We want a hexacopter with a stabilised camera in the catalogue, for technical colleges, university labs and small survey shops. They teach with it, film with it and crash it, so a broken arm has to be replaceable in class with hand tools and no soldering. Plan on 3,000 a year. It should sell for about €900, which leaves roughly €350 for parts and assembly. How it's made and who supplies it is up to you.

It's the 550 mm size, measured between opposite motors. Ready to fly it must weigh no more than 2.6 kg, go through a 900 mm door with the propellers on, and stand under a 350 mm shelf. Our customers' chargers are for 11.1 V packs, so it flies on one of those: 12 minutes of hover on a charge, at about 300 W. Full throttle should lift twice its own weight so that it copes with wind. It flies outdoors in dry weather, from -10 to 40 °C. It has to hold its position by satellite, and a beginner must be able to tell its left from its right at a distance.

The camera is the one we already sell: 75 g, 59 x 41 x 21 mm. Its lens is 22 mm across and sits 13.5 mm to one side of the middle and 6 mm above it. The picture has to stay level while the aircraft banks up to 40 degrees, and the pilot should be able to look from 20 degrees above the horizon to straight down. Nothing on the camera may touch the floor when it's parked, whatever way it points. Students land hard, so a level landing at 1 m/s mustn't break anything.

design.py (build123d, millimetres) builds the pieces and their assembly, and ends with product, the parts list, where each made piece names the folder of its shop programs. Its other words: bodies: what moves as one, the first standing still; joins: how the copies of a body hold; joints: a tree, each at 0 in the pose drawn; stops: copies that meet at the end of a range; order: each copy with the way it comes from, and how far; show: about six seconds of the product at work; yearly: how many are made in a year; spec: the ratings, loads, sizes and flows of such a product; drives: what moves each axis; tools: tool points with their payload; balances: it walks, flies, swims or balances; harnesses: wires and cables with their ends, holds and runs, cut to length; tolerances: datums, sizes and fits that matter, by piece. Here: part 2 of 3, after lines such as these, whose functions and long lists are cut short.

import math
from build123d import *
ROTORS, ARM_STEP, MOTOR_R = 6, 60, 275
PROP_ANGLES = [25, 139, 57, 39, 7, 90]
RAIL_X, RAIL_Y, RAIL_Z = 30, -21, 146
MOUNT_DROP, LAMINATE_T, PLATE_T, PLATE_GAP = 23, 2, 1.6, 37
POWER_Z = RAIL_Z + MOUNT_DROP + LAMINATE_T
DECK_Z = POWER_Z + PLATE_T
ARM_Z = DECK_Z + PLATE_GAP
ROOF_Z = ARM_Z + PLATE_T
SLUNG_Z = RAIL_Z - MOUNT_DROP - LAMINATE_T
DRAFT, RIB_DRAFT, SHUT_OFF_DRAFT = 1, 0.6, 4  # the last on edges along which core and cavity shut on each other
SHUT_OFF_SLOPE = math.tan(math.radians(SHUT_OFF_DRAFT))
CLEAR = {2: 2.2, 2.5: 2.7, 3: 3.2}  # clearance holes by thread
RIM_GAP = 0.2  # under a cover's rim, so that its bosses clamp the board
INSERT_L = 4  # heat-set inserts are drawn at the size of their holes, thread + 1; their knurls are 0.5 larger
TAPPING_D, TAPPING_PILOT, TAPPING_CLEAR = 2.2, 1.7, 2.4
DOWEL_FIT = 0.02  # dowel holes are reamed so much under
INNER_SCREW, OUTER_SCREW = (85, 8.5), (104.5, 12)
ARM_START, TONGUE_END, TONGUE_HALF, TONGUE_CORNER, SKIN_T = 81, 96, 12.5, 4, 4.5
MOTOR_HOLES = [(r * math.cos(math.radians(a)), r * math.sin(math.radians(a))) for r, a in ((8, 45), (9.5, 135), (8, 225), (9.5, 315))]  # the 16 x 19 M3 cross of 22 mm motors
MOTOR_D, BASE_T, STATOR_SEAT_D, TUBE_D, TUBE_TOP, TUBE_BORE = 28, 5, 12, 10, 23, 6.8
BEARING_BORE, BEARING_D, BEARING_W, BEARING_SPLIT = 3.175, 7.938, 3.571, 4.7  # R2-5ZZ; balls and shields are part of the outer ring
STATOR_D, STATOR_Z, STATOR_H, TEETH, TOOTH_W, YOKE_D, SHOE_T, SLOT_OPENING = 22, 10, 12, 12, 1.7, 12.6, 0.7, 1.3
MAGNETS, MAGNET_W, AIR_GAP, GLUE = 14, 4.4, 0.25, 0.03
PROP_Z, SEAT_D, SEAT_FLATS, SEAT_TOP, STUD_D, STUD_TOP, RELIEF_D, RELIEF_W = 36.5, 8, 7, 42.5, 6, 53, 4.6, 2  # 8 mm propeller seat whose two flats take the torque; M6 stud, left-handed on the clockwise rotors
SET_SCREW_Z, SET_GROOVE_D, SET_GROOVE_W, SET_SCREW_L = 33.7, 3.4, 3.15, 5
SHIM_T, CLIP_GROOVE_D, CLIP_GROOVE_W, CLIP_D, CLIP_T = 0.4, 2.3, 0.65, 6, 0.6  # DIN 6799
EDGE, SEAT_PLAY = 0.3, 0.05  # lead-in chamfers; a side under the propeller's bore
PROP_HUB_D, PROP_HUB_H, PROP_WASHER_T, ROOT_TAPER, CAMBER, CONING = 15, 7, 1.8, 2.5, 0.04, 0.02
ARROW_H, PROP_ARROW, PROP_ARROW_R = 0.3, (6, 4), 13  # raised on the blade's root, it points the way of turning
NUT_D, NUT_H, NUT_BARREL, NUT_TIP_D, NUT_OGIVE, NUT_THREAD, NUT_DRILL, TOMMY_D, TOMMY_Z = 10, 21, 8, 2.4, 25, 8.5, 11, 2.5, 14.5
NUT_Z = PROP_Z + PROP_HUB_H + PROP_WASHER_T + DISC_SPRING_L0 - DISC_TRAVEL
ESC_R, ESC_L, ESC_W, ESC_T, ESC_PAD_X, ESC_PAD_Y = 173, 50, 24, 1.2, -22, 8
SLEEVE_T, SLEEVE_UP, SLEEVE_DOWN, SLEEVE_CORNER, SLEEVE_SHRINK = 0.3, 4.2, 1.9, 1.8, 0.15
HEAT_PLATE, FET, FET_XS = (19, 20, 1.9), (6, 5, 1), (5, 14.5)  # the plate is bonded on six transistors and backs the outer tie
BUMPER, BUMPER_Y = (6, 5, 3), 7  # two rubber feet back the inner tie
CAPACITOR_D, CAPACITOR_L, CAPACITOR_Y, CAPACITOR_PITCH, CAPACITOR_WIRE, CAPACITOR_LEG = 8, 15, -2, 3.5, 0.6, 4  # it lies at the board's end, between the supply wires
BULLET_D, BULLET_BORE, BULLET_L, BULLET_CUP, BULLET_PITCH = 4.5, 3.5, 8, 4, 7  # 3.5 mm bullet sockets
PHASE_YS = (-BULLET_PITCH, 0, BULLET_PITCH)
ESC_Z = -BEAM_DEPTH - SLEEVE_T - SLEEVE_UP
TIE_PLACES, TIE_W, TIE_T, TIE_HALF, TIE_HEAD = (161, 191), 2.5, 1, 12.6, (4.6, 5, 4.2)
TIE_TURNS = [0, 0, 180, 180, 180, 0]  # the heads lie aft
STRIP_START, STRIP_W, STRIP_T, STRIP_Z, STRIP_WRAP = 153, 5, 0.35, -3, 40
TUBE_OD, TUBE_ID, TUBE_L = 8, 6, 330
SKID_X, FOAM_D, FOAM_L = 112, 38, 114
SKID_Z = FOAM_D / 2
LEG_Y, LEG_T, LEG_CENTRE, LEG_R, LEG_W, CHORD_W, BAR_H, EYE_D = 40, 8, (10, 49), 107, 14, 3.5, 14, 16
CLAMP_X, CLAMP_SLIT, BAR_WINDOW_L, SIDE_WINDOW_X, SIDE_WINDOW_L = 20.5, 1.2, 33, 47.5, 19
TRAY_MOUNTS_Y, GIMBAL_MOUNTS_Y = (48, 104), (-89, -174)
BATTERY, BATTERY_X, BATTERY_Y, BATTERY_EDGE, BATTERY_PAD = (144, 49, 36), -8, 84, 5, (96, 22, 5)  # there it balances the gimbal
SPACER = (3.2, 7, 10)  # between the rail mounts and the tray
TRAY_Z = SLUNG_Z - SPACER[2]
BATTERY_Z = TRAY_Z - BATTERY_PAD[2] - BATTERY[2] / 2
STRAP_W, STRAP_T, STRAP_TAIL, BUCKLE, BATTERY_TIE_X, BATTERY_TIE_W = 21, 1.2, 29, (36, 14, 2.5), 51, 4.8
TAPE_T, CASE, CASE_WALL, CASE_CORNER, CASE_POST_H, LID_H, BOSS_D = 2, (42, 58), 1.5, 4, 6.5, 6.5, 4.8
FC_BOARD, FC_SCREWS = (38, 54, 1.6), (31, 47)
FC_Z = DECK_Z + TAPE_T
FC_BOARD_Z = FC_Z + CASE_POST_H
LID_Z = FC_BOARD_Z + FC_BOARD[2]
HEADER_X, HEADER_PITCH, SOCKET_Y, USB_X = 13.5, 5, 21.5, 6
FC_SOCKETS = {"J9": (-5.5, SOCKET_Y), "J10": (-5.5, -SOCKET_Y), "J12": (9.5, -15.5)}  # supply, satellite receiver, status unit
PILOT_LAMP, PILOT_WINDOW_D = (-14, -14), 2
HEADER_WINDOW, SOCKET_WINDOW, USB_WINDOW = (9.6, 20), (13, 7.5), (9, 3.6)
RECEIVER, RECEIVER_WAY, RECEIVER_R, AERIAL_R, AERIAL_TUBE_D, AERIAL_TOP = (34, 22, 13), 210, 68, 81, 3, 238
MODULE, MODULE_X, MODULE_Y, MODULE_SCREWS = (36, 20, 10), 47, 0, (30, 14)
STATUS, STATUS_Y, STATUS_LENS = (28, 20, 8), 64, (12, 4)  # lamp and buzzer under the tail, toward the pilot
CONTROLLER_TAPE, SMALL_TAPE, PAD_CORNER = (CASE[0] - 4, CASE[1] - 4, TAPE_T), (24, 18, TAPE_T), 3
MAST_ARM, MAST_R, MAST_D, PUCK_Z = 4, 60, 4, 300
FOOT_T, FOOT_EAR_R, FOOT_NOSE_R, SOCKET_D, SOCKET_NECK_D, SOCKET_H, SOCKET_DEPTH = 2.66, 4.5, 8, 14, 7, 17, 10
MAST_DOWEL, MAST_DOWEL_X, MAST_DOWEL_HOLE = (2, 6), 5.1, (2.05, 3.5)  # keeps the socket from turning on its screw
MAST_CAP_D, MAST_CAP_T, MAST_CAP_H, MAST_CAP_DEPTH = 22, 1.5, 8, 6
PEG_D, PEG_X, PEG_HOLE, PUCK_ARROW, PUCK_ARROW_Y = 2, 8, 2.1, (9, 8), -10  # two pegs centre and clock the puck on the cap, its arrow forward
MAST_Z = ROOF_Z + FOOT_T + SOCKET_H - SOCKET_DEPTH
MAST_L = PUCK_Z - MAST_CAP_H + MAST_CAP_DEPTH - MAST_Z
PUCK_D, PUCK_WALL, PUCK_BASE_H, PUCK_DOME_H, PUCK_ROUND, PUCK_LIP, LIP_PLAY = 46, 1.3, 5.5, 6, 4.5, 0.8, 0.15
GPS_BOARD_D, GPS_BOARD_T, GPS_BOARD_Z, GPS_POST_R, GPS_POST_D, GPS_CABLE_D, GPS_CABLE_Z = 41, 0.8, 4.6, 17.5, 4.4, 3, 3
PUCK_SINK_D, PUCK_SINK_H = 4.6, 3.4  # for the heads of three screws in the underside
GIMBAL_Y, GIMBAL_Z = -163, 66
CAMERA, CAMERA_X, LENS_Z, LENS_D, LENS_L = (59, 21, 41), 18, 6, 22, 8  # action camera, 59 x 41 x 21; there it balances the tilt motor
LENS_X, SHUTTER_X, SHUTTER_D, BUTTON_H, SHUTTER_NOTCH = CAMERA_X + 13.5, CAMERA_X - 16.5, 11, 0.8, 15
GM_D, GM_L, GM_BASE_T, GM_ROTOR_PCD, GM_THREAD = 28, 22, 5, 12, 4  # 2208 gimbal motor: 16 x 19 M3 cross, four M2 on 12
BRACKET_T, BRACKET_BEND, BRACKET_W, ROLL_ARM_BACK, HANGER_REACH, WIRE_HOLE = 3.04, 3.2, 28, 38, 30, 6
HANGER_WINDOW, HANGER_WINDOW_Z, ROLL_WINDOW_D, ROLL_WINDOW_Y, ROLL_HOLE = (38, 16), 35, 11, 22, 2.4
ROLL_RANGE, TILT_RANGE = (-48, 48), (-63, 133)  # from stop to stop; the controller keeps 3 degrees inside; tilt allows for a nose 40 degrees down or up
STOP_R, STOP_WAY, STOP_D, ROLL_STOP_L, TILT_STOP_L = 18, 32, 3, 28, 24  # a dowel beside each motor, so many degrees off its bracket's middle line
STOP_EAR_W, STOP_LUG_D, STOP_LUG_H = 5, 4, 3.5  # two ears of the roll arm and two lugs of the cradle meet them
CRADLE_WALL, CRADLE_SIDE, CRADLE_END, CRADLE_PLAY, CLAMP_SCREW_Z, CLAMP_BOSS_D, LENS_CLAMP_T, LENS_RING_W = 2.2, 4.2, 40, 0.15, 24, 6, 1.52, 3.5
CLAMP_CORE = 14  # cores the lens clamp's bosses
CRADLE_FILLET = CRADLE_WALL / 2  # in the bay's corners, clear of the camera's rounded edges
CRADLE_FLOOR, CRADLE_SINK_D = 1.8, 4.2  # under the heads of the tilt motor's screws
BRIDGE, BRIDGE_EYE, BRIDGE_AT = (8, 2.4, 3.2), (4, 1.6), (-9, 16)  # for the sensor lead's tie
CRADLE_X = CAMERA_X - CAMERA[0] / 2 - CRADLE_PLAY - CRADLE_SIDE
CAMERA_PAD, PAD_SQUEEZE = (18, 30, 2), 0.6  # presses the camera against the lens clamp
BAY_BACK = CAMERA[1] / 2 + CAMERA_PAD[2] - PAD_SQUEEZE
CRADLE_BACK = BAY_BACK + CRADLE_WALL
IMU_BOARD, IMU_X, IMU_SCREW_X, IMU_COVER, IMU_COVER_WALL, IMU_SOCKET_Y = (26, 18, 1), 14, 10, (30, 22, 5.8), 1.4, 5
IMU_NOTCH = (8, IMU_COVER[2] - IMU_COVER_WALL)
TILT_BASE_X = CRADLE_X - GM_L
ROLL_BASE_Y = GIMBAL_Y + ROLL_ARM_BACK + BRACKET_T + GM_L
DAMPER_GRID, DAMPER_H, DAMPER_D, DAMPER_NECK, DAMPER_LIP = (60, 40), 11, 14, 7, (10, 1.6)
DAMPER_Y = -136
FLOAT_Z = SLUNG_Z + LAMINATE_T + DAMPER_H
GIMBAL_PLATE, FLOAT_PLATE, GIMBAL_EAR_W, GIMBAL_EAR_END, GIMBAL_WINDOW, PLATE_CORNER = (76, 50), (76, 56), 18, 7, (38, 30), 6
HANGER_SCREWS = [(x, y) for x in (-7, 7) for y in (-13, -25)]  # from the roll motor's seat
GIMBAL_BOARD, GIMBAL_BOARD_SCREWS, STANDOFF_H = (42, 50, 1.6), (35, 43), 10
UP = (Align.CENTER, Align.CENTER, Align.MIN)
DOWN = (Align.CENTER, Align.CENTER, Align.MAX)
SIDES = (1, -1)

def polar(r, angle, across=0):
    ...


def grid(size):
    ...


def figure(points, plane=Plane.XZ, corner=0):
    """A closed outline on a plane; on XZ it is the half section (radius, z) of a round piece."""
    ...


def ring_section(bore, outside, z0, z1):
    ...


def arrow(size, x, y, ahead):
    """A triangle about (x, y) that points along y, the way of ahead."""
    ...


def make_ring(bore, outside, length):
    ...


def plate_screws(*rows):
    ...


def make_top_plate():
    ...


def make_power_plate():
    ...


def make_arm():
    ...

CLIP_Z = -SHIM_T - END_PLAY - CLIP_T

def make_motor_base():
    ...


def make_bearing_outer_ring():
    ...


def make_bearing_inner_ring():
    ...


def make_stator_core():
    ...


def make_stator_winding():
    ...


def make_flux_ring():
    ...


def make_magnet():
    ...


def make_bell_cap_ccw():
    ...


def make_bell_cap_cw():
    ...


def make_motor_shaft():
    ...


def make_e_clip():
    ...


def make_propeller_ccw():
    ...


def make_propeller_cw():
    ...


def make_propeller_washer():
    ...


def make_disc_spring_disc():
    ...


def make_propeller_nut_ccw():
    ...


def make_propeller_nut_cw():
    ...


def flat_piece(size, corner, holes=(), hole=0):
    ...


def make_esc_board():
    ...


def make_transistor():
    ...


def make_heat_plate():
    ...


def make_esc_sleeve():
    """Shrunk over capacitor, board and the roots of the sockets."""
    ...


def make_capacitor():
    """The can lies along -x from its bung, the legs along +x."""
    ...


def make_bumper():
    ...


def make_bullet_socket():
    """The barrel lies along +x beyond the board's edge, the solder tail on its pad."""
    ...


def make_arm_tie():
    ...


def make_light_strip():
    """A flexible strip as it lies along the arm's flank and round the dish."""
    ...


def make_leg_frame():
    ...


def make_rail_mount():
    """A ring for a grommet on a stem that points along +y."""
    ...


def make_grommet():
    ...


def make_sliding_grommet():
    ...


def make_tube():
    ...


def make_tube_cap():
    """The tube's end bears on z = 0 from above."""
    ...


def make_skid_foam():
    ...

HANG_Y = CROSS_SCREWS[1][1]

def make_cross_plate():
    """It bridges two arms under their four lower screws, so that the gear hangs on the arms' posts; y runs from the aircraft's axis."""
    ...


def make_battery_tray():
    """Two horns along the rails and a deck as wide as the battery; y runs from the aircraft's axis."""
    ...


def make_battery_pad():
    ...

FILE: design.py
def make_battery():
    with BuildPart() as battery:
        Box(*BATTERY)
        fillet(battery.edges().filter_by(Axis.X), BATTERY_EDGE)
        fillet(battery.faces().filter_by(Axis.X).edges(), 1.5)
    return battery.part


def battery_band():
    """Round battery, pad and tray, about the battery's middle."""
    half, low, high = BATTERY[1] / 2, -BATTERY[2] / 2, TRAY_Z + LAMINATE_T - BATTERY_Z
    with BuildSketch(Plane.YZ) as band:
        for out, mode in ((STRAP_T, Mode.ADD), (0, Mode.SUBTRACT)):
            with BuildSketch(mode=mode) as loop:
                with Locations((0, (low + high) / 2)):
                    Rectangle(2 * (half + out), high - low + 2 * out)
                fillet(loop.vertices().group_by(Axis.Y)[0], BATTERY_EDGE + out)
                if out:
                    fillet(loop.vertices().group_by(Axis.Y)[-1], out)
    return band.sketch


def make_battery_strap():
    low = -BATTERY[2] / 2
    back = Plane.XZ.offset(-BATTERY[1] / 2 - 1.4 * STRAP_T)
    with BuildPart() as strap:
        extrude(battery_band(), STRAP_W / 2, both=True)
        with BuildSketch(back):  # the free end hangs through the buckle
            Rectangle(STRAP_W, STRAP_TAIL - low, align=(Align.CENTER, Align.MAX))
        extrude(amount=STRAP_T / 2, both=True)
        with BuildSketch(back):
            with Locations((0, low - BUCKLE[2])):
                RectangleRounded(BUCKLE[0], BUCKLE[1], BUCKLE[2])
                Rectangle(BUCKLE[0] - 2 * BUCKLE[2], BUCKLE[1] - 2 * BUCKLE[2], mode=Mode.SUBTRACT)
        extrude(amount=0.8, both=True)
    return strap.part


def make_battery_tie():
    with BuildPart() as tie:
        extrude(battery_band(), BATTERY_TIE_W / 2, both=True)
        with Locations((0, BATTERY[1] / 2 - BATTERY_EDGE - 1, -BATTERY[2] / 2 - STRAP_T / 2)):
            Box(BATTERY_TIE_W + 3, 8, 6.5, align=DOWN)  # head
            Box(BATTERY_TIE_W, STRAP_T, 12, align=DOWN)  # tail
    return tie.part


# ================================================================ Avionics
def open_box(size, wall, corner):
    """A drafted tray, rim on z = 0 and floor at z = size[2]."""
    with BuildPart() as tray:
        with BuildSketch():
            RectangleRounded(size[0], size[1], corner)
        extrude(amount=size[2], taper=DRAFT)
        fillet(tray.edges().group_by(Axis.Z)[-1], wall * 0.8)
        with BuildSketch():
            RectangleRounded(size[0] - 2 * wall, size[1] - 2 * wall, corner - wall)
        extrude(amount=size[2] - wall, taper=DRAFT, mode=Mode.SUBTRACT)
        fillet(tray.edges().filter_by_position(Axis.Z, size[2] - wall - 0.01, size[2] - wall + 0.01), wall / 3)
    return tray.part


def rim_notch(size, x, y, wall):
    """Through the wall of a tray whose outside lies at y; it widens toward the rim."""
    half, high, flare = size[0] / 2, size[1], size[1] * SHUT_OFF_SLOPE
    with BuildPart() as notch:
        extrude(figure([(x - half - flare, 0), (x + half + flare, 0), (x + half, high), (x - half, high)], Plane.XZ.offset(-y)), 1.5 * wall, both=True)
    return notch.part


CASE_H = CASE_POST_H + FC_BOARD[2] - RIM_GAP


def make_controller_base():
    with BuildPart() as base:
        with Locations(Pos(0, 0, CASE_H) * Rot(180, 0, 0)):
            add(open_box((*CASE, CASE_H), CASE_WALL, CASE_CORNER))
        with Locations(*[(x, y, 1) for x, y in grid(FC_SCREWS)]):
            Cone(BOSS_D / 2 + 0.1, BOSS_D / 2, CASE_POST_H - 1, align=UP)
            Cone(TAPPING_PILOT / 2, TAPPING_PILOT / 2 + 0.07, CASE_POST_H - 1, align=UP, mode=Mode.SUBTRACT)
    return base.part


def make_controller_lid():
    with BuildPart() as lid:
        add(open_box((*CASE, LID_H), CASE_WALL, CASE_CORNER))
        with Locations(*grid(FC_SCREWS)):
            Cone(BOSS_D / 2, BOSS_D / 2 + 0.1, LID_H - 1, align=UP)
            Cone(TAPPING_CLEAR / 2 + 0.1, TAPPING_CLEAR / 2, LID_H, align=UP, mode=Mode.SUBTRACT)
        with BuildSketch(Plane.XY.offset(LID_H - CASE_WALL)):
            with Locations(*[(s * HEADER_X, 0) for s in SIDES]):
                RectangleRounded(*HEADER_WINDOW, 0.8)
            with Locations(*FC_SOCKETS.values()):
                RectangleRounded(*SOCKET_WINDOW, 0.8)
            with Locations(PILOT_LAMP):
                Circle(PILOT_WINDOW_D / 2)
        extrude(amount=CASE_WALL, taper=DRAFT, mode=Mode.SUBTRACT)
        add(rim_notch(USB_WINDOW, USB_X, CASE[1] / 2, CASE_WALL), mode=Mode.SUBTRACT)  # micro USB
    return lid.part


def make_controller_board():
    return flat_piece(FC_BOARD, 2.5, grid(FC_SCREWS), TAPPING_CLEAR)


def make_controller_tape():
    return flat_piece(CONTROLLER_TAPE, PAD_CORNER)


def make_small_tape():
    return flat_piece(SMALL_TAPE, PAD_CORNER)


def make_receiver():
    with BuildPart() as receiver:
        Box(*RECEIVER, align=UP)
        fillet(receiver.edges(), 1.5)
        with Locations((-RECEIVER[0] / 2, 0, RECEIVER[2] / 2)):  # the bay of the 2.54 mm servo plugs
            Box(12, RECEIVER[1] - 4, 8.2, mode=Mode.SUBTRACT)
        with Locations((AERIAL_R - RECEIVER_R, 0, RECEIVER[2])):  # the aerial's guide tube
            Cylinder(AERIAL_TUBE_D / 2, AERIAL_TOP - FC_Z - RECEIVER[2], align=UP)
    return receiver.part


def make_power_module():
    with BuildPart() as module:
        Box(*MODULE, align=UP)
        chamfer(module.edges().filter_by(Axis.Z), 2)
        chamfer(module.edges().group_by(Axis.Z)[-1], 0.6)
        with Locations(*[(x, y, MODULE[2]) for x, y in grid(MODULE_SCREWS)]):  # the sunk screws of its cover
            Cylinder(1.8, 0.6, align=DOWN, mode=Mode.SUBTRACT)
            Cylinder(1.5, 0.6, align=DOWN)
            with PolarLocations(0, 2, 0, 180):
                Box(1.8, 0.4, 0.5, align=DOWN, mode=Mode.SUBTRACT)
    return module.part


def make_status_unit():
    lens_d, lens_h = STATUS_LENS
    with BuildPart() as unit:
        Box(*STATUS, align=UP)
        fillet(unit.edges().filter_by(Axis.Z), PAD_CORNER)
        with Locations((-STATUS[0] / 6, 0, STATUS[2])):
            Cylinder(lens_d / 2, lens_h, align=UP)
        fillet(unit.edges().group_by(Axis.Z)[-1], lens_h - 0.5)
        with Locations((STATUS[0] / 4, 0, STATUS[2])):  # the buzzer's mouth
            Hole(1.2, 2)
    return unit.part


FOOT_HOLES = [(INNER_SCREW[0] - MAST_R, s * INNER_SCREW[1]) for s in SIDES]
SOCKET_OUTSIDE = [(SOCKET_D / 2, 0), (SOCKET_D / 2, 4.5), (SOCKET_NECK_D / 2, 8), (SOCKET_NECK_D / 2, SOCKET_H - 0.5), (SOCKET_NECK_D / 2 - 0.5, SOCKET_H)]
MAST_CAP_OUTSIDE = [(MAST_CAP_D / 2, 0), (MAST_CAP_D / 2, MAST_CAP_T), (SOCKET_NECK_D / 2 + 1, MAST_CAP_T + 1), (SOCKET_NECK_D / 2, MAST_CAP_H)]
MAST_BORE, SUNK_HEAD_D = MAST_D + 0.1, 6.72  # ISO 10642 M3


def make_mast_foot():
    with BuildPart() as foot:
        with BuildSketch() as plan:
            reach, wide = FOOT_HOLES[0][0] + FOOT_EAR_R, FOOT_HOLES[0][1] + FOOT_EAR_R + 1
            Polygon((-FOOT_NOSE_R, 1 - FOOT_NOSE_R), (reach, -wide), (reach, wide), (-FOOT_NOSE_R, FOOT_NOSE_R - 1), align=None)
            fillet(plan.vertices(), FOOT_EAR_R)
            with Locations(*FOOT_HOLES):
                Circle(CLEAR[2.5] / 2, mode=Mode.SUBTRACT)
            with Locations((MAST_DOWEL_X, 0)):
                Circle((MAST_DOWEL[0] - DOWEL_FIT) / 2, mode=Mode.SUBTRACT)
        extrude(amount=FOOT_T)
        with Locations(Rot(180, 0, 0)):
            CounterSinkHole(CLEAR[3] / 2, SUNK_HEAD_D / 2, counter_sink_angle=90)
    return foot.part


def make_mast_socket():
    floor = SOCKET_H - SOCKET_DEPTH
    with BuildPart() as socket:
        revolve(figure([*SOCKET_OUTSIDE, (MAST_BORE / 2 + EDGE, SOCKET_H), (MAST_BORE / 2, SOCKET_H - EDGE), (MAST_BORE / 2, floor), (3 / 2, floor), (3 / 2, 0)]), Axis.Z)
        with Locations((MAST_DOWEL_X, 0)):
            Cylinder(MAST_DOWEL_HOLE[0] / 2, MAST_DOWEL_HOLE[1], align=UP, mode=Mode.SUBTRACT)
    return socket.part


def make_mast_rod():
    with BuildPart() as rod:
        Cylinder(MAST_D / 2, MAST_L, align=UP)
        chamfer(rod.edges().filter_by(GeomType.CIRCLE), EDGE)
    return rod.part


def make_mast_cap():
    floor = MAST_CAP_H - MAST_CAP_DEPTH
    with BuildPart() as cap:
        revolve(figure([(0, 0), *MAST_CAP_OUTSIDE, (MAST_BORE / 2 + EDGE, MAST_CAP_H), (MAST_BORE / 2, MAST_CAP_H - EDGE), (MAST_BORE / 2, floor), (0, floor)]), Axis.Z)
        with PolarLocations(PEG_X, 2):
            Hole(PEG_HOLE / 2)
    return cap.part


def bowl(height):
    """Half the puck: floor on z = 0, rim at height."""
    with BuildPart() as shell:
        for inset, mode in ((0, Mode.ADD), (PUCK_WALL, Mode.SUBTRACT)):
            with BuildPart(mode=mode) as lump:
                with Locations((0, 0, inset)):
                    Cone(PUCK_D / 2 - inset - 0.3, PUCK_D / 2 - inset, height - inset, align=UP)
                fillet(lump.edges().group_by(Axis.Z)[0], PUCK_ROUND - inset)
    return shell.part


GPS_POSTS = [polar(GPS_POST_R, a) for a in (90, 210, 330)]


def puck_notch():
    with BuildSketch(Plane.XZ.offset(GPS_POST_R)) as notch:
        with Locations((0, GPS_CABLE_Z + PUCK_BASE_H / 2)):
            SlotCenterToCenter(PUCK_BASE_H, GPS_CABLE_D, rotation=90)
    return notch.sketch


def make_puck_base():
    with BuildPart() as base:
        add(bowl(PUCK_BASE_H))
        revolve(ring_section(PUCK_D - 2 * PUCK_WALL, PUCK_D - PUCK_WALL - LIP_PLAY, PUCK_BASE_H, PUCK_BASE_H + PUCK_LIP), Axis.Z)  # the step that locates the dome
        with Locations(*[(x, y, 1) for x, y in GPS_POSTS]):
            Cone(PUCK_SINK_D / 2 + 1.1, PUCK_SINK_D / 2 + 0.9, GPS_BOARD_Z - 1, align=UP)
        with Locations(*GPS_POSTS):
            Cone(PUCK_SINK_D / 2 + 0.05, PUCK_SINK_D / 2, PUCK_SINK_H, align=UP, mode=Mode.SUBTRACT)
            Hole(TAPPING_CLEAR / 2)
        with PolarLocations(PEG_X, 2):
            Cone(PEG_D / 2 - 0.15, PEG_D / 2, MAST_CAP_T, align=DOWN)
        extrude(puck_notch(), PUCK_D / 4, mode=Mode.SUBTRACT)
    return base.part


def make_puck_dome():
    """Crown on z = 0, rim upward."""
    post = PUCK_BASE_H + PUCK_DOME_H - GPS_BOARD_Z - GPS_BOARD_T - 1
    with BuildPart() as dome:
        add(bowl(PUCK_DOME_H))
        revolve(ring_section(PUCK_D - 4 * PUCK_WALL, PUCK_D - PUCK_WALL, PUCK_DOME_H - PUCK_LIP, PUCK_DOME_H), Axis.Z, mode=Mode.SUBTRACT)
        with Locations(*[(x, y, 1) for x, y in GPS_POSTS]):
            Cone(GPS_POST_D / 2 + 0.1, GPS_POST_D / 2, post, align=UP)
            Cone(TAPPING_PILOT / 2, TAPPING_PILOT / 2 + 0.07, post, align=UP, mode=Mode.SUBTRACT)
        extrude(arrow(PUCK_ARROW, 0, PUCK_ARROW_Y, -1), -ARROW_H)
    return dome.part


def make_gps_board():
    with BuildPart() as board:
        with BuildSketch():
            Circle(GPS_BOARD_D / 2)
            with Locations(*GPS_POSTS):
                Circle(TAPPING_CLEAR / 2, mode=Mode.SUBTRACT)
        extrude(amount=GPS_BOARD_T)
    return board.part


# ================================================================ Gimbal
ROTOR_HOLES = [polar(GM_ROTOR_PCD / 2, a) for a in range(45, 360, 90)]
ROLL_STOP, TILT_STOP = polar(STOP_R, 90 - STOP_WAY), polar(STOP_R, STOP_WAY)  # x and z on the hanger; y and z on the roll arm
EAR_GAP = math.degrees(math.asin((STOP_EAR_W + STOP_D) / 2 / STOP_R))
LUG_GAP = 2 * math.degrees(math.asin((STOP_LUG_D + STOP_D) / 4 / STOP_R))
STOP_EARS = [polar(STOP_R, 90 - STOP_WAY + end + math.copysign(EAR_GAP, end)) for end in ROLL_RANGE]
STOP_LUGS = [polar(STOP_R, STOP_WAY - end - math.copysign(LUG_GAP, end)) for end in TILT_RANGE]


def make_gimbal_plate():
    rear, front = (y - DAMPER_Y for y in GIMBAL_MOUNTS_Y)
    with BuildPart() as plate:
        with BuildSketch() as plan:
            Rectangle(*GIMBAL_PLATE)
            with Locations(*[(s * (GIMBAL_PLATE[0] - GIMBAL_EAR_W) / 2, (rear + front) / 2) for s in SIDES]):
                Rectangle(GIMBAL_EAR_W, rear - front + 2 * GIMBAL_EAR_END)
            Rectangle(*GIMBAL_WINDOW, mode=Mode.SUBTRACT)
            fillet(plan.vertices(), PLATE_CORNER)
            with Locations(*grid(DAMPER_GRID)):
                Circle(DAMPER_NECK / 2, mode=Mode.SUBTRACT)
            with Locations(*[(s * RAIL_X, y - DAMPER_Y) for y in GIMBAL_MOUNTS_Y for s in SIDES]):
                Circle(CLEAR[3] / 2, mode=Mode.SUBTRACT)
        extrude(amount=LAMINATE_T)
    return plate.part


def make_floating_plate():
    with BuildPart() as plate:
        with BuildSketch():
            RectangleRounded(*FLOAT_PLATE, PLATE_CORNER)
            for places, d in ((grid(DAMPER_GRID), DAMPER_NECK), (grid(GIMBAL_BOARD_SCREWS), CLEAR[2.5]), ([(x, ROLL_BASE_Y + y - DAMPER_Y) for x, y in HANGER_SCREWS], CLEAR[3])):
                with Locations(*places):
                    Circle(d / 2, mode=Mode.SUBTRACT)
            with Locations(*[(s * RAIL_X, 0) for s in SIDES]):
                SlotOverall(DAMPER_GRID[1] / 2, DAMPER_NECK, rotation=90, mode=Mode.SUBTRACT)
        extrude(amount=LAMINATE_T)
    return plate.part


def make_damper():
    neck, (lip, lip_t), high = DAMPER_NECK / 2, DAMPER_LIP, DAMPER_H / 2
    with BuildPart() as damper:
        with BuildSketch(Plane.XZ):
            with BuildLine():
                for s in SIDES:
                    Polyline(*[(r, s * z) for r, z in ((lip / 2, high), (neck, high), (neck, high + LAMINATE_T), (lip / 2, high + LAMINATE_T), (neck + 0.5, high + LAMINATE_T + lip_t), (neck - 1.5, high + LAMINATE_T + lip_t), (neck - 1.5, high - 1))])
                ThreePointArc((lip / 2, high), (DAMPER_D / 2, 0), (lip / 2, -high))
                ThreePointArc((neck - 1.5, high - 1), (DAMPER_D / 2 - 1.5, 0), (neck - 1.5, 1 - high))
            make_face()
        revolve(axis=Axis.Z)
    return damper.part


def bent_section(plane, first, second):
    """A right angle of bracket sheet: the inside corner lies at the origin, the legs reach to -first along x and -second along y."""
    with BuildSketch(plane) as section:
        Polygon((-first, 0), (0, 0), (0, -second), (BRACKET_T, -second), (BRACKET_T, BRACKET_T), (-first, BRACKET_T), align=None)
        fillet(section.vertices().sort_by_distance((0, 0))[0], BRACKET_BEND)
        fillet(section.vertices().sort_by_distance((BRACKET_T, BRACKET_T))[0], BRACKET_BEND + BRACKET_T)
    return section.sketch


def round_end(plane, turn, holes, hole):
    """What is cut from a bracket's end round a motor's axis; turn is the way that the end points."""
    with BuildSketch(plane) as waste:
        with Locations(Rot(0, 0, turn)):
            Rectangle(BRACKET_W, 2 * BRACKET_W, align=(Align.MIN, Align.CENTER))
        Circle(BRACKET_W / 2, mode=Mode.SUBTRACT)
        with Locations(*holes):
            Circle(hole / 2)
    return waste.sketch


HANGER_H = FLOAT_Z - GIMBAL_Z


def make_hanger():
    """The roll motor's seat lies at the origin and faces -y."""
    with BuildPart() as hanger:
        extrude(bent_section(Plane.YZ.shift_origin((0, 0, HANGER_H - BRACKET_T)), HANGER_REACH, HANGER_H + BRACKET_W / 2), BRACKET_W / 2, both=True)
        extrude(round_end(Plane.XZ, -90, MOTOR_HOLES, CLEAR[3]), -BRACKET_T, mode=Mode.SUBTRACT)
        with BuildSketch(Plane.XZ):
            Circle(WIRE_HOLE / 2)
            with Locations((0, HANGER_WINDOW_Z)):
                SlotOverall(*HANGER_WINDOW, rotation=90)
            with Locations(ROLL_STOP):
                Circle((STOP_D - DOWEL_FIT) / 2)
        extrude(amount=-BRACKET_T, mode=Mode.SUBTRACT)
        with Locations(*[(x, y, HANGER_H) for x, y in HANGER_SCREWS]):
            Hole(3 / 2, BRACKET_T)
    return hanger.part


def stop_ears(plane=Plane.XY):
    with BuildSketch(plane) as ears:
        for x, y in STOP_EARS:
            SlotCenterPoint((0.8 * x, 0.8 * y), (x, y), STOP_EAR_W)
    return ears.sketch


def make_roll_arm():
    """About the point where the roll and tilt axes cross."""
    with BuildPart() as arm:
        corner = Plane((TILT_BASE_X, ROLL_ARM_BACK, 0), x_dir=(0, 1, 0), z_dir=(0, 0, 1))
        extrude(bent_section(corner, ROLL_ARM_BACK + BRACKET_W / 2 + 1, BRACKET_W / 2 + 1 - TILT_BASE_X), BRACKET_W / 2, both=True)
        extrude(round_end(Plane.XZ.offset(-ROLL_ARM_BACK), 0, ROTOR_HOLES, ROLL_HOLE), -BRACKET_T, mode=Mode.SUBTRACT)
        extrude(stop_ears(Plane.XZ.offset(-ROLL_ARM_BACK)), -BRACKET_T)
        extrude(round_end(Plane.YZ.offset(TILT_BASE_X), 180, MOTOR_HOLES, CLEAR[3]), -BRACKET_T, mode=Mode.SUBTRACT)
        with BuildSketch(Plane.YZ.offset(TILT_BASE_X)):
            Circle(WIRE_HOLE / 2)
            with Locations((ROLL_WINDOW_Y, 0)):
                Circle(ROLL_WINDOW_D / 2)
            with Locations(TILT_STOP):
                Circle((STOP_D - DOWEL_FIT) / 2)
        extrude(amount=-BRACKET_T, mode=Mode.SUBTRACT)
    return arm.part


def make_gimbal_stator():
    with BuildPart() as stator:
        Cylinder(GM_D / 2, GM_BASE_T, align=UP)
        chamfer(stator.edges().group_by(Axis.Z)[0], 0.8)
        Cylinder(STATOR_D / 2, GM_L - GM_THREAD - 2, align=UP)
        with Locations((0, 0, 1)):
            Cylinder(2, GM_L, align=UP, mode=Mode.SUBTRACT)
        with Locations(*MOTOR_HOLES):
            Cylinder(3 / 2, GM_THREAD, align=UP, mode=Mode.SUBTRACT)
    return stator.part


def make_gimbal_rotor():
    roof, bore = GM_L - GM_THREAD - 1, STATOR_D / 2 + AIR_GAP
    with BuildPart() as rotor:
        revolve(figure([(0, 1), (1.98, 1), (1.98, roof), (bore, roof), (bore, GM_BASE_T + 0.5), (GM_D / 2, GM_BASE_T + 0.5), (GM_D / 2, GM_L - 1.5), (GM_D / 2 - 1.5, GM_L), (0, GM_L)]), Axis.Z)
        with Locations(*[(x, y, GM_L) for x, y in ROTOR_HOLES]):
            Cylinder(2 / 2, GM_THREAD, align=DOWN, mode=Mode.SUBTRACT)
    return rotor.part


BAY_HALF, BAY_FRONT = CAMERA[2] / 2 + CRADLE_PLAY, -CAMERA[1] / 2
BAY_LEAN = (CRADLE_BACK - BAY_FRONT) * math.tan(math.radians(RIB_DRAFT))
END_LEAN = (CRADLE_BACK - BAY_FRONT) * SHUT_OFF_SLOPE
AT_BRIDGE = Pos(BRIDGE_AT[0], CRADLE_BACK, BRIDGE_AT[1]) * Rot(-90, 0, 0)


def bridge_eye():
    """Under the tie bridge and on through the wall, so that the core forms it."""
    with BuildPart() as eye:
        with BuildSketch(Plane(AT_BRIDGE).offset(BRIDGE_EYE[1])):
            Rectangle(BRIDGE_EYE[0], BRIDGE[1] + 0.6)
        extrude(amount=-(BRIDGE_EYE[1] + CRADLE_WALL + CRADLE_FILLET), taper=-SHUT_OFF_DRAFT)
    return eye.part


def cradle_bay():
    half, front, lean, side = BAY_HALF, BAY_FRONT, BAY_LEAN, CRADLE_X + CRADLE_SIDE
    with BuildPart() as bay:
        extrude(figure([(front, -half - lean), (BAY_BACK, -half), (BAY_BACK, half), (front, half + lean)], Plane.YZ), CAMERA[0], both=True)
        extrude(figure([(side - lean, front), (CAMERA[0], front), (CAMERA[0], BAY_BACK), (side, BAY_BACK)], Plane.XY), CAMERA[2], both=True, mode=Mode.INTERSECT)
        fillet([e for e in bay.edges() if e.center().Y > front + 1 and e.center().X < CAMERA[0] - 1], CRADLE_FILLET)
    return bay.part


def shutter_notch():
    """In the roof, open to the front: the shutter button passes, and a finger reaches it."""
    half = SHUTTER_NOTCH / 2
    x, y = polar(half, SHUT_OFF_DRAFT)
    mouth = x + (y - BAY_FRONT) * SHUT_OFF_SLOPE
    with BuildPart() as notch:
        with BuildSketch(Plane((SHUTTER_X, 0, BAY_HALF - 1))):
            with BuildLine():
                Polyline((-x, y), (-mouth, BAY_FRONT), (mouth, BAY_FRONT), (x, y))
                ThreePointArc((x, y), (0, half), (-x, y))
            make_face()
        extrude(amount=CRADLE_WALL + 3)
    return notch.part


def make_cradle():
    """A tray round the camera, open to the front and to port, about the point where the axes cross."""
    out, front, lean = BAY_HALF + CRADLE_WALL, BAY_FRONT, BAY_LEAN
    with BuildPart() as cradle:
        extrude(figure([(front, -out - lean), (CRADLE_BACK, -out), (CRADLE_BACK, out), (front, out + lean)], Plane.YZ.offset(CRADLE_X)), CRADLE_END + END_LEAN - CRADLE_X + 1)
        fillet(cradle.edges().filter_by(Axis.X).group_by(Axis.Y)[-1], CRADLE_FILLET + CRADLE_WALL)
        extrude(figure([(CRADLE_X, front), (CRADLE_END + END_LEAN, front), (CRADLE_END, CRADLE_BACK), (CRADLE_X, CRADLE_BACK)], Plane.XY), 2 * out, both=True, mode=Mode.INTERSECT)
        with Locations(Plane.XZ.offset(-CRADLE_BACK)), Locations(*[(LENS_X, s * CLAMP_SCREW_Z) for s in SIDES]):
            Cone(CLAMP_BOSS_D / 2 - 0.8, CLAMP_BOSS_D / 2, CRADLE_BACK - front, align=UP)
        with Locations(AT_BRIDGE):
            Box(*BRIDGE, align=UP)
        with Locations(Plane.YZ.offset(CRADLE_X)), Locations(*STOP_LUGS):
            Cone(STOP_LUG_D / 2 - 0.05, STOP_LUG_D / 2 + 0.02, STOP_LUG_H, align=DOWN)
        add([cradle_bay(), bridge_eye(), shutter_notch()], mode=Mode.SUBTRACT)
        with Locations(Plane.YZ.offset(CRADLE_X)), Locations(*ROTOR_HOLES):
            Cylinder(CLEAR[2] / 2, CRADLE_SIDE, align=UP, mode=Mode.SUBTRACT)
            with Locations((0, 0, CRADLE_FLOOR)):
                Cylinder(CRADLE_SINK_D / 2, CRADLE_SIDE, align=UP, mode=Mode.SUBTRACT)
        with Locations(Plane.XZ.offset(-front)), Locations(*[(LENS_X, s * CLAMP_SCREW_Z) for s in SIDES]):
            Cylinder(3 / 2, INSERT_L, align=DOWN, mode=Mode.SUBTRACT)  # for M2 inserts
            Cone(1, 1.2, CLAMP_CORE, align=DOWN, mode=Mode.SUBTRACT)
        with Locations(Plane.XZ.offset(-CRADLE_BACK)), Locations(*[(IMU_X + s * IMU_SCREW_X, 0) for s in SIDES]):
            Cylinder(3 / 2, CRADLE_WALL, align=UP, mode=Mode.SUBTRACT)  # for M2 inserts
    return cradle.part


def make_camera_pad():
    return flat_piece(CAMERA_PAD, PAD_CORNER)


def make_lens_clamp():
    """About the lens' axis."""
    with BuildPart() as clamp:
        with BuildSketch() as plan:
            Circle(LENS_D / 2 + LENS_RING_W)
            with Locations((0, -LENS_Z)):
                SlotCenterToCenter(2 * CLAMP_SCREW_Z, CLAMP_BOSS_D + 1, rotation=90)
            fillet([v for v in plan.vertices() if abs(v.Y) > 1 and abs(math.hypot(v.X, v.Y) - LENS_D / 2 - LENS_RING_W) < 0.01], 2)
            Circle(LENS_D / 2 + 0.15, mode=Mode.SUBTRACT)
            with Locations(*[(0, s * CLAMP_SCREW_Z - LENS_Z) for s in SIDES]):
                Circle(ROLL_HOLE / 2, mode=Mode.SUBTRACT)
        extrude(amount=LENS_CLAMP_T)
    return clamp.part


def make_camera():
    face = Plane.XZ.offset(CAMERA[1] / 2)
    with BuildPart() as camera:
        Box(*CAMERA)
        fillet(camera.edges(), 2)
        with Locations(face), Locations((LENS_X - CAMERA_X, LENS_Z)):
            Cylinder(LENS_D / 2, LENS_L - 1.5, align=UP)
            Cone(LENS_D / 2 - 1, LENS_D / 2 - 4, LENS_L, align=UP)
        with Locations(face), Locations((-CAMERA[0] / 4 - 2, -CAMERA[2] / 4)):
            Cylinder(SHUTTER_D / 2, BUTTON_H, align=UP)  # mode button
        with Locations((SHUTTER_X - CAMERA_X, 0, CAMERA[2] / 2)):
            Cylinder(SHUTTER_D / 2, BUTTON_H, align=UP)  # shutter button
        with Locations(face), Locations((-CAMERA[0] / 4 - 2, LENS_Z + 2)):
            Box(15, 17, 0.8, mode=Mode.SUBTRACT)  # display
    return camera.part


IMU_HOLES = [(s * IMU_SCREW_X, 0) for s in SIDES]


def make_sensor_board():
    return flat_piece(IMU_BOARD, 1.5, IMU_HOLES, CLEAR[2])


def make_sensor_cover():
    seat = IMU_BOARD[2] - RIM_GAP
    with BuildPart() as cover:
        add(open_box(IMU_COVER, IMU_COVER_WALL, 3))
        with Locations(*[(x, y, seat) for x, y in IMU_HOLES]):
            Cone(2.1, 2.2, IMU_COVER[2] - seat - 1, align=UP)
            Cone(CLEAR[2] / 2 + 0.1, CLEAR[2] / 2, IMU_COVER[2] - seat, align=UP, mode=Mode.SUBTRACT)
        add(rim_notch(IMU_NOTCH, 0, IMU_COVER[1] / 2, IMU_COVER_WALL), mode=Mode.SUBTRACT)  # the plug's way out
    return cover.part


def make_gimbal_board():
    return flat_piece(GIMBAL_BOARD, 3, grid(GIMBAL_BOARD_SCREWS), CLEAR[2.5])


# ================================================================ Standard parts
CAP_HEADS = {2: (3.8, 2, 1.5), 2.5: (4.5, 2.5, 2), 3: (5.5, 3, 2.5)}  # ISO 4762: across, high, key
BUTTON_HEADS = {2.5: (4.7, 1.4, 1.5), 3: (5.7, 1.65, 2)}  # ISO 7380


def screw(section, top, key, depth):
    with BuildPart() as bolt:
        revolve(figure(section), Axis.Z)
        with BuildSketch(Plane.XY.offset(top)):
            RegularPolygon(key / 2, 6, major_radius=False)
        extrude(amount=-depth, mode=Mode.SUBTRACT)
    return bolt.part


def shank(d, length):
    return [(0, -length), (0.38 * d, -length), (d / 2, 0.12 * d - length)]


def make_cap_screw(d, length):
    across, high, key = CAP_HEADS[d]
    return screw([*shank(d, length), (d / 2, 0), (across / 2, 0), (across / 2, 0.9 * high), (across / 2 - 0.08 * d, high), (0, high)], high, key, 0.55 * high)


def make_button_screw(d, length):
    across, high, key = BUTTON_HEADS[d]
    return screw([*shank(d, length), (d / 2, 0), (across / 2, 0), (across / 2, 0.15 * high), (0.455 * across, 0.4 * high), (0.22 * across, high), (0, high)], high, key, 0.6 * high)


def make_sunk_screw(length):
    return screw([*shank(3, length), (3 / 2, (3 - SUNK_HEAD_D) / 2), (SUNK_HEAD_D / 2, 0), (0, 0)], 0, 2, 1.3)


def make_set_screw():
    return screw([*shank(3, SET_SCREW_L), (3 / 2, 0), (0, 0)], 0, 1.5, 1.6)


def make_tapping_screw(length):
    with BuildPart() as bolt:
        revolve(figure([(0, -length), (0.2, -length), (TAPPING_D / 2, 1.76 - length), (TAPPING_D / 2, 0), (2.1, 0), (2.1, 1.06), (1.4, 1.83), (0, 1.83)]), Axis.Z)
        with Locations((0, 0, 1.83)), PolarLocations(0, 2, 0, 180):
            Box(2.2, 0.5, 2, mode=Mode.SUBTRACT)
    return bolt.part


def make_insert(d, length=INSERT_L):
    with BuildPart() as insert:
        revolve(ring_section(d, d + 1, -length, 0), Axis.Z)
    return insert.part


def make_dowel(d, length):
    with BuildPart() as dowel:
        Cylinder(d / 2, length, align=UP)
        chamfer(dowel.edges().filter_by(GeomType.CIRCLE), d / 10)
    return dowel.part


def make_standoff():
    with BuildPart() as standoff:
        with BuildSketch():
            RegularPolygon(5 / 2, 6, major_radius=False)
            Circle(2.5 / 2, mode=Mode.SUBTRACT)
        extrude(amount=STANDOFF_H)
    return standoff.part


# ================================================================ Places
SIX = range(ROTORS)
FLIP = Rot(180, 0, 0)
TO_FRONT, TO_REAR = Rot(90, 0, 0), Rot(-90, 0, 0)  # where a piece's z then points
AT_ARM = [Rot(0, 0, k * ARM_STEP) * Pos(0, 0, ARM_Z) for k in SIX]
AT_MOTOR = [arm * Pos(MOTOR_R, 0, 0) for arm in AT_ARM]
AT_ROTOR = [Pos(*polar(MOTOR_R, k * ARM_STEP), ARM_Z) * Rot(0, 0, PROP_ANGLES[k]) for k in SIX]

AT_ESC = [arm * Pos(ESC_R, 0, ESC_Z) for arm in AT_ARM]
BEARING_ZS = (0, TUBE_TOP - BEARING_W)
AT_MAST = Rot(0, 0, MAST_ARM * ARM_STEP) * Pos(MAST_R, 0, ROOF_Z)
MAST_XY = polar(MAST_R, MAST_ARM * ARM_STEP)
AT_PUCK = Pos(*MAST_XY, PUCK_Z)
FOOT_SCREWS = [polar(INNER_SCREW[0], MAST_ARM * ARM_STEP, s * INNER_SCREW[1]) for s in SIDES]
TOP_SCREWS = [p for p in plate_screws(INNER_SCREW, OUTER_SCREW) if p not in FOOT_SCREWS]
GEAR_ARMS, SIDE_ARMS = (1, 2, 4, 5), (0, 3)  # with and without a cross plate under them
LOWER_SCREWS = [[polar(OUTER_SCREW[0], k * ARM_STEP, s * OUTER_SCREW[1]) for s in SIDES] for k in SIX]
AT_LEG = [Pos(0, s * LEG_Y, 0) * TO_FRONT for s in SIDES]
AT_RAIL = [Pos(s * RAIL_X, RAIL_Y, RAIL_Z) for s in SIDES]
AT_SKID = [Pos(s * SKID_X, 0, SKID_Z) for s in SIDES]
MOUNT_ROWS = [(HANG_Y, TO_FRONT), (-HANG_Y, TO_FRONT), *[(y, TO_REAR) for y in TRAY_MOUNTS_Y + GIMBAL_MOUNTS_Y]]  # two rows stand, four hang
AT_MOUNT = [Pos(s * RAIL_X, y, RAIL_Z) * turn for y, turn in MOUNT_ROWS for s in SIDES]
AT_MOUNT_FOOT = [mount * Pos(0, MOUNT_DROP, 0) * TO_REAR for mount in AT_MOUNT]
CLAMP_PLACES = [(sx * CLAMP_X, sy * LEG_Y) for sy in SIDES for sx in SIDES]
AT_BATTERY = Pos(0, BATTERY_Y, BATTERY_Z)
AT_RECEIVER = Rot(0, 0, RECEIVER_WAY) * Pos(RECEIVER_R, 0, FC_Z)
AT_MODULE = Pos(MODULE_X, MODULE_Y, FC_Z) * Rot(0, 0, 90)
AT_STATUS = Pos(0, STATUS_Y, POWER_Z - TAPE_T) * FLIP
AT_GIMBAL = Pos(0, GIMBAL_Y, GIMBAL_Z)
AT_GIMBAL_MOTOR = [Pos(0, ROLL_BASE_Y, GIMBAL_Z) * Location(Plane.XZ), AT_GIMBAL * Location(Plane.YZ.offset(TILT_BASE_X))]
AT_LENS = AT_GIMBAL * Pos(LENS_X, -CAMERA[1] / 2, LENS_Z) * TO_FRONT
AT_SENSOR = AT_GIMBAL * Pos(IMU_X, CRADLE_BACK, 0) * TO_REAR * Rot(0, 0, 180)
AT_FLOAT = Pos(0, DAMPER_Y, FLOAT_Z)
AT_GIMBAL_BOARD = AT_FLOAT * Pos(0, 0, LAMINATE_T + STANDOFF_H)

if __name__ == "__main__":
    arm, frame_insert, frame_screw, long_frame_screw = make_arm(), make_insert(2.5), make_cap_screw(2.5, 6), make_cap_screw(2.5, 8)
    base, core, winding, ring, magnet, shaft = make_motor_base(), make_stator_core(), make_stator_winding(), make_flux_ring(), make_magnet(), make_motor_shaft()
    cap_ccw, cap_cw, nut_ccw, nut_cw = make_bell_cap_ccw(), make_bell_cap_cw(), make_propeller_nut_ccw(), make_propeller_nut_cw()
    outer_ring, inner_ring = make_bearing_outer_ring(), make_bearing_inner_ring()
    shim, clip, set_screw, motor_screw = make_ring(3.2, BEARING_SPLIT, SHIM_T), make_e_clip(), make_set_screw(), make_cap_screw(3, 8)
    prop_ccw, prop_cw, prop_washer = make_propeller_ccw(), make_propeller_cw(), make_propeller_washer()
    esc, heat_plate, sleeve, bullet, arm_tie, strip = make_esc_board(), make_heat_plate(), make_esc_sleeve(), make_bullet_socket(), make_arm_tie(), make_light_strip()
    leg, tube, mount, grommet, tube_cap, foam, cross_plate = make_leg_frame(), make_tube(), make_rail_mount(), make_grommet(), make_tube_cap(), make_skid_foam(), make_cross_plate()
    gear_insert, clamp_screw, button_screw, sliding_grommet, battery_tie = make_insert(3), make_cap_screw(3, BAR_H), make_button_screw(3, 6), make_sliding_grommet(), make_battery_tie()
    spacer, tray_screw, hanger_screw, roll_screw, lens_insert = make_ring(*SPACER), make_button_screw(3, 16), make_button_screw(3, 5), make_cap_screw(2, 6), make_insert(2)
    case_screw, small_tape, damper, standoff = make_tapping_screw(13), make_small_tape(), make_damper(), make_standoff()
    gimbal_stator, gimbal_rotor, small_screw, board_screw = make_gimbal_stator(), make_gimbal_rotor(), make_cap_screw(2, 5), make_button_screw(2.5, 5)
    sensor_insert, sensor_screw, transistor = make_insert(2, 2), make_cap_screw(2, 8), make_transistor()
    capacitor, bumper, bullet_sleeve = make_capacitor(), make_bumper(), make_ring(BULLET_D - SLEEVE_SHRINK, BULLET_D + 2 * SLEEVE_T, BULLET_L)
    disc_spring, puck_screw = make_disc_spring_disc(), make_tapping_screw(6.5)
    assembly = Compound(children=[
        Pos(0, 0, POWER_Z) * make_power_plate(),  # Power plate-1
        Pos(0, 0, ARM_Z) * make_top_plate(),  # Top plate-1
        *[at * arm for at in AT_ARM],  # Arm
        *[Pos(x, y, ARM_Z) * frame_insert for x, y in plate_screws(INNER_SCREW, OUTER_SCREW)],  # Arm insert
        *[Pos(x, y, DECK_Z) * FLIP * frame_insert for x, y in plate_screws(OUTER_SCREW)],  # Arm insert
        *[Pos(x, y, POWER_Z) * FLIP * frame_screw for k in SIDE_ARMS for x, y in LOWER_SCREWS[k]],  # Frame screw
        *[Pos(x, y, POWER_Z - LAMINATE_T) * FLIP * long_frame_screw for k in GEAR_ARMS for x, y in LOWER_SCREWS[k]],  # Cross plate screw
        *[Pos(x, y, ROOF_Z) * frame_screw for x, y in TOP_SCREWS],  # Frame screw
        *[at * base for at in AT_MOTOR],  # Motor base
        *[at * core for at in AT_MOTOR],  # Stator core
        *[at * winding for at in AT_MOTOR],  # Stator winding
        *[at * Pos(0, 0, z) * outer_ring for at in AT_MOTOR for z in BEARING_ZS],  # Bearing outer ring
        *[at * Pos(0, 0, z) * inner_ring for at in AT_ROTOR for z in BEARING_ZS],  # Bearing inner ring
        *[at * Pos(x, y, -SKIN_T) * FLIP * motor_screw for at in AT_MOTOR for x, y in MOTOR_HOLES],  # Motor screw
        *[at * cap_ccw for at in AT_ROTOR[0::2]],  # Bell cap CCW
        *[at * cap_cw for at in AT_ROTOR[1::2]],  # Bell cap CW
        *[at * ring for at in AT_ROTOR],  # Flux ring
        *[at * Rot(0, 0, m * 360 / MAGNETS) * Pos(0, 0, STATOR_Z) * magnet for at in AT_ROTOR for m in range(MAGNETS)],  # Magnet
        *[at * shaft for at in AT_ROTOR],  # Motor shaft
        *[at * Pos(s * (SET_GROOVE_D / 2 + SET_SCREW_L), 0, SET_SCREW_Z) * Rot(0, s * 90, 0) * set_screw for at in AT_ROTOR for s in SIDES],  # Set screw
        *[at * Pos(0, 0, -SHIM_T) * shim for at in AT_ROTOR],  # Shaft washer
        *[at * Pos(0, 0, CLIP_Z) * clip for at in AT_ROTOR],  # Shaft clip
        *[at * Pos(0, 0, PROP_Z) * prop_ccw for at in AT_ROTOR[0::2]],  # Propeller CCW
        *[at * Pos(0, 0, PROP_Z) * prop_cw for at in AT_ROTOR[1::2]],  # Propeller CW
        *[at * Pos(0, 0, PROP_Z + PROP_HUB_H) * prop_washer for at in AT_ROTOR],  # Propeller washer
        *[at * Pos(0, 0, PROP_Z + PROP_HUB_H + PROP_WASHER_T) * disc_spring for at in AT_ROTOR],  # Spring washer
        *[at * Pos(0, 0, NUT_Z) * nut_ccw for at in AT_ROTOR[0::2]],  # Propeller nut CCW
        *[at * Pos(0, 0, NUT_Z) * nut_cw for at in AT_ROTOR[1::2]],  # Propeller nut CW
        *[at * esc for at in AT_ESC],  # ESC board
        *[at * Pos(x, y, ESC_T) * transistor for at in AT_ESC for y in PHASE_YS for x in FET_XS],  # Power transistor
        *[at * Pos(sum(FET_XS) / 2, 0, ESC_T + FET[2] + GLUE) * heat_plate for at in AT_ESC],  # Heat plate
        *[at * Pos(-ESC_L / 2, CAPACITOR_Y, -CAPACITOR_WIRE / 2) * capacitor for at in AT_ESC],  # Bulk capacitor
        *[at * Pos(TIE_PLACES[0] - ESC_R, s * BUMPER_Y, ESC_T) * FLIP * bumper for at in AT_ESC for s in SIDES],  # ESC bumper
        *[at * sleeve for at in AT_ESC],  # ESC sleeve
        *[at * Pos(ESC_L / 2, y, ESC_T) * bullet for at in AT_ESC for y in PHASE_YS],  # Bullet socket
        *[at * Pos(ESC_L / 2, y, ESC_T) * Rot(0, 90, 0) * bullet_sleeve for at in AT_ESC for y in PHASE_YS],  # Bullet sleeve
        *[at * Pos(x, 0, 0) * Rot(0, 0, turn) * arm_tie for at, turn in zip(AT_ARM, TIE_TURNS) for x in TIE_PLACES],  # Arm tie
        AT_ARM[0] * Pos(0, 0, STRIP_Z) * FLIP * strip,  # Red light strip-1
        AT_ARM[3] * Pos(0, 0, STRIP_Z) * strip,  # Green light strip-1
        *[at * leg for at in AT_LEG],  # Leg frame
        *[at * TO_FRONT * tube for at in AT_RAIL],  # Rail
        *[at * TO_FRONT * tube for at in AT_SKID],  # Skid
        *[at * turn * Pos(0, 0, LEG_Y + LEG_T / 2) * foam for turn in (TO_REAR, TO_FRONT) for at in AT_SKID],  # Skid foam
        *[at * turn * Pos(0, 0, -TUBE_L / 2) * tube_cap for turn in (TO_FRONT, TO_REAR) for at in AT_RAIL + AT_SKID],  # Tube cap
        *[at * mount for at in AT_MOUNT],  # Rail mount
        *[at * grommet for at in AT_MOUNT[:4]],  # Grommet
        *[at * sliding_grommet for at in AT_MOUNT[4:]],  # Sliding grommet
        *[at * gear_insert for at in AT_MOUNT_FOOT],  # Gear insert
        *[Pos(x, y, RAIL_Z + BAR_H / 2) * gear_insert for x, y in CLAMP_PLACES],  # Gear insert
        *[Pos(x, y, RAIL_Z - BAR_H / 2) * FLIP * clamp_screw for x, y in CLAMP_PLACES],  # Clamp screw
        *[Pos(0, 0, POWER_Z - LAMINATE_T) * Rot(0, 0, turn) * cross_plate for turn in (0, 180)],  # Cross plate
        *[at * Pos(0, 0, LAMINATE_T) * button_screw for at in AT_MOUNT_FOOT[:4]],  # Gear screw
        *[at * spacer for at in AT_MOUNT_FOOT[4:8]],  # Tray spacer
        *[at * Pos(0, 0, SPACER[2] + LAMINATE_T) * tray_screw for at in AT_MOUNT_FOOT[4:8]],  # Tray screw
        *[at * Pos(0, 0, LAMINATE_T) * button_screw for at in AT_MOUNT_FOOT[8:]],  # Gimbal screw
        Pos(0, 0, TRAY_Z) * make_battery_tray(),  # Battery tray-1
        AT_BATTERY * Pos(0, 0, BATTERY[2] / 2) * make_battery_pad(),  # Battery pad-1
        AT_BATTERY * Pos(BATTERY_X, 0, 0) * make_battery(),  # Battery-1
        AT_BATTERY * make_battery_strap(),  # Battery strap-1
        *[AT_BATTERY * Pos(s * BATTERY_TIE_X, 0, 0) * battery_tie for s in SIDES],  # Battery tie
        Pos(0, 0, DECK_Z) * make_controller_tape(),  # Controller tape-1
        Pos(0, 0, FC_Z) * make_controller_base(),  # Controller base-1
        Pos(0, 0, FC_BOARD_Z) * make_controller_board(),  # Controller board-1
        Pos(0, 0, LID_Z) * make_controller_lid(),  # Controller lid-1
        *[Pos(x, y, LID_Z + LID_H) * case_screw for x, y in grid(FC_SCREWS)],  # Case screw
        *[at * Pos(0, 0, -TAPE_T) * small_tape for at in (AT_RECEIVER * Pos(-3, 0, 0), AT_MODULE, AT_STATUS)],  # Small tape
        AT_RECEIVER * make_receiver(),  # Receiver-1
        AT_MODULE * make_power_module(),  # Power module-1
        AT_STATUS * make_status_unit(),  # Status unit-1
        AT_MAST * make_mast_foot(),  # Mast foot-1
        *[Pos(x, y, ROOF_Z + FOOT_T) * long_frame_screw for x, y in FOOT_SCREWS],  # Foot screw
        AT_MAST * FLIP * make_sunk_screw(8),  # Socket screw-1
        AT_MAST * Pos(MAST_DOWEL_X, 0, 0) * make_dowel(*MAST_DOWEL),  # Mast dowel-1
        AT_MAST * Pos(0, 0, FOOT_T) * make_mast_socket(),  # Mast socket-1
        Pos(*MAST_XY, MAST_Z) * make_mast_rod(),  # Mast rod-1
        AT_PUCK * FLIP * make_mast_cap(),  # Mast cap-1
        AT_PUCK * make_puck_base(),  # Puck base-1
        AT_PUCK * Pos(0, 0, GPS_BOARD_Z) * make_gps_board(),  # GPS board-1
        AT_PUCK * Pos(0, 0, PUCK_BASE_H + PUCK_DOME_H) * Rot(0, 180, 0) * make_puck_dome(),  # Puck dome-1
        *[AT_PUCK * Pos(x, y, PUCK_SINK_H) * FLIP * puck_screw for x, y in GPS_POSTS],  # Puck screw
        Pos(0, DAMPER_Y, SLUNG_Z) * make_gimbal_plate(),  # Gimbal plate-1
        *[AT_FLOAT * Pos(x, y, -DAMPER_H / 2) * damper for x, y in grid(DAMPER_GRID)],  # Damper
        AT_FLOAT * make_floating_plate(),  # Floating plate-1
        *[AT_FLOAT * Pos(x, y, LAMINATE_T) * standoff for x, y in grid(GIMBAL_BOARD_SCREWS)],  # Standoff
        *[AT_FLOAT * Pos(x, y, 0) * FLIP * board_screw for x, y in grid(GIMBAL_BOARD_SCREWS)],  # Board screw
        *[AT_GIMBAL_BOARD * Pos(x, y, GIMBAL_BOARD[2]) * board_screw for x, y in grid(GIMBAL_BOARD_SCREWS)],  # Board screw
        AT_GIMBAL_BOARD * make_gimbal_board(),  # Gimbal board-1
        Pos(0, ROLL_BASE_Y, GIMBAL_Z) * make_hanger(),  # Hanger-1
        AT_GIMBAL_MOTOR[0] * Pos(*ROLL_STOP, -BRACKET_T) * make_dowel(STOP_D, ROLL_STOP_L),  # Roll stop pin-1
        *[Pos(x, ROLL_BASE_Y + y, FLOAT_Z + LAMINATE_T) * hanger_screw for x, y in HANGER_SCREWS],  # Hanger screw
        *[at * gimbal_stator for at in AT_GIMBAL_MOTOR],  # Gimbal motor stator
        *[at * gimbal_rotor for at in AT_GIMBAL_MOTOR],  # Gimbal motor rotor
        *[at * Pos(x, y, -BRACKET_T) * FLIP * button_screw for at in AT_GIMBAL_MOTOR for x, y in MOTOR_HOLES],  # Stator screw
        *[AT_GIMBAL_MOTOR[0] * Pos(x, y, GM_L + BRACKET_T) * roll_screw for x, y in ROTOR_HOLES],  # Roll screw
        *[AT_GIMBAL_MOTOR[1] * Pos(x, y, GM_L + CRADLE_FLOOR) * small_screw for x, y in ROTOR_HOLES],  # Tilt screw
        AT_GIMBAL * make_roll_arm(),  # Roll arm-1
        AT_GIMBAL_MOTOR[1] * Pos(*TILT_STOP, -BRACKET_T) * make_dowel(STOP_D, TILT_STOP_L),  # Tilt stop pin-1
        AT_GIMBAL * make_cradle(),  # Cradle-1
        *[AT_LENS * Pos(0, s * CLAMP_SCREW_Z - LENS_Z, 0) * lens_insert for s in SIDES],  # Lens insert
        AT_GIMBAL * Pos(LENS_X, BAY_BACK, 0) * TO_FRONT * make_camera_pad(),  # Camera pad-1
        AT_GIMBAL * Pos(CAMERA_X, 0, 0) * make_camera(),  # Camera-1
        AT_LENS * make_lens_clamp(),  # Lens clamp-1
        *[AT_LENS * Pos(0, s * CLAMP_SCREW_Z - LENS_Z, LENS_CLAMP_T) * small_screw for s in SIDES],  # Lens screw
        *[AT_SENSOR * Pos(x, y, 0) * sensor_insert for x, y in IMU_HOLES],  # Sensor insert
        AT_SENSOR * make_sensor_board(),  # Sensor board-1
        AT_SENSOR * Pos(0, 0, RIM_GAP) * make_sensor_cover(),  # Sensor cover-1
        *[AT_SENSOR * Pos(x, y, RIM_GAP + IMU_COVER[2]) * sensor_screw for x, y in IMU_HOLES],  # Sensor screw
    ])


# ================================================================ Product
def copies(name, first, last=None):
    return [f"{name}-{n}" for n in (range(first, last + 1) if last else range(1, first + 1))]


def share(name, k, each):
    """The copies that belong to the k-th arm, row or motor."""
    return copies(name, k * each + 1, (k + 1) * each)


def made(folder, material, finish, **more):
    return {"folder": folder, "material": material, "finish": finish, **more}


def bought(name, material, finish, grams, **more):
    return {"bought": name, "material": material, "finish": finish, "grams": grams, **more}


def thread(d, pitch, start, end, male=False, **more):
    return {"male": male, "d": d, "pitch": pitch, "from": list(start), "to": list(end), **more}


def point(at, x=0, y=0, z=0):
    return [round(v, 2) for v in (at * Pos(x, y, z)).position]


def way(at, x=0, y=0, z=0):
    return [round(v, 4) for v in (at * Pos(x, y, z)).position - at.position]


def put(names, source, travel=30):
    return {"put": [names] if isinstance(names, str) else names, "from": list(source), "travel": travel}


def group(name, first, *steps):
    return {"group": name, "steps": [{"put": [first] if isinstance(first, str) else first}, *steps]}


def handed(name, k):
    return f"{name} {'CW' if k % 2 else 'CCW'}-{k // 2 + 1}"


NYLON, ALLOY, SHEET, LAMINATE = "PA6-GF30", "aluminium 6061-T6", "aluminium 5052-H32", "phenolic laminate"
BLACK, ANODISED, RUBBER = "black plastic", "black anodised", "black rubber"
WOUND_STATOR = "wound motor stator 2212, 12 slots, 920 KV, 11.1 V 15 A"
BEARING = "ball bearing R2-5ZZ 3.175 x 7.938 x 3.571"
GIMBAL_MOTOR = "brushless gimbal motor 2208, 80 KV, 11.1 V 0.8 A"
STUD_THREAD, NUT_TAPPED = (STUD_D, 1, (0, 0, SEAT_TOP + RELIEF_W), (0, 0, STUD_TOP)), (STUD_D, 1, (0, 0, 0), (0, 0, NUT_THREAD))
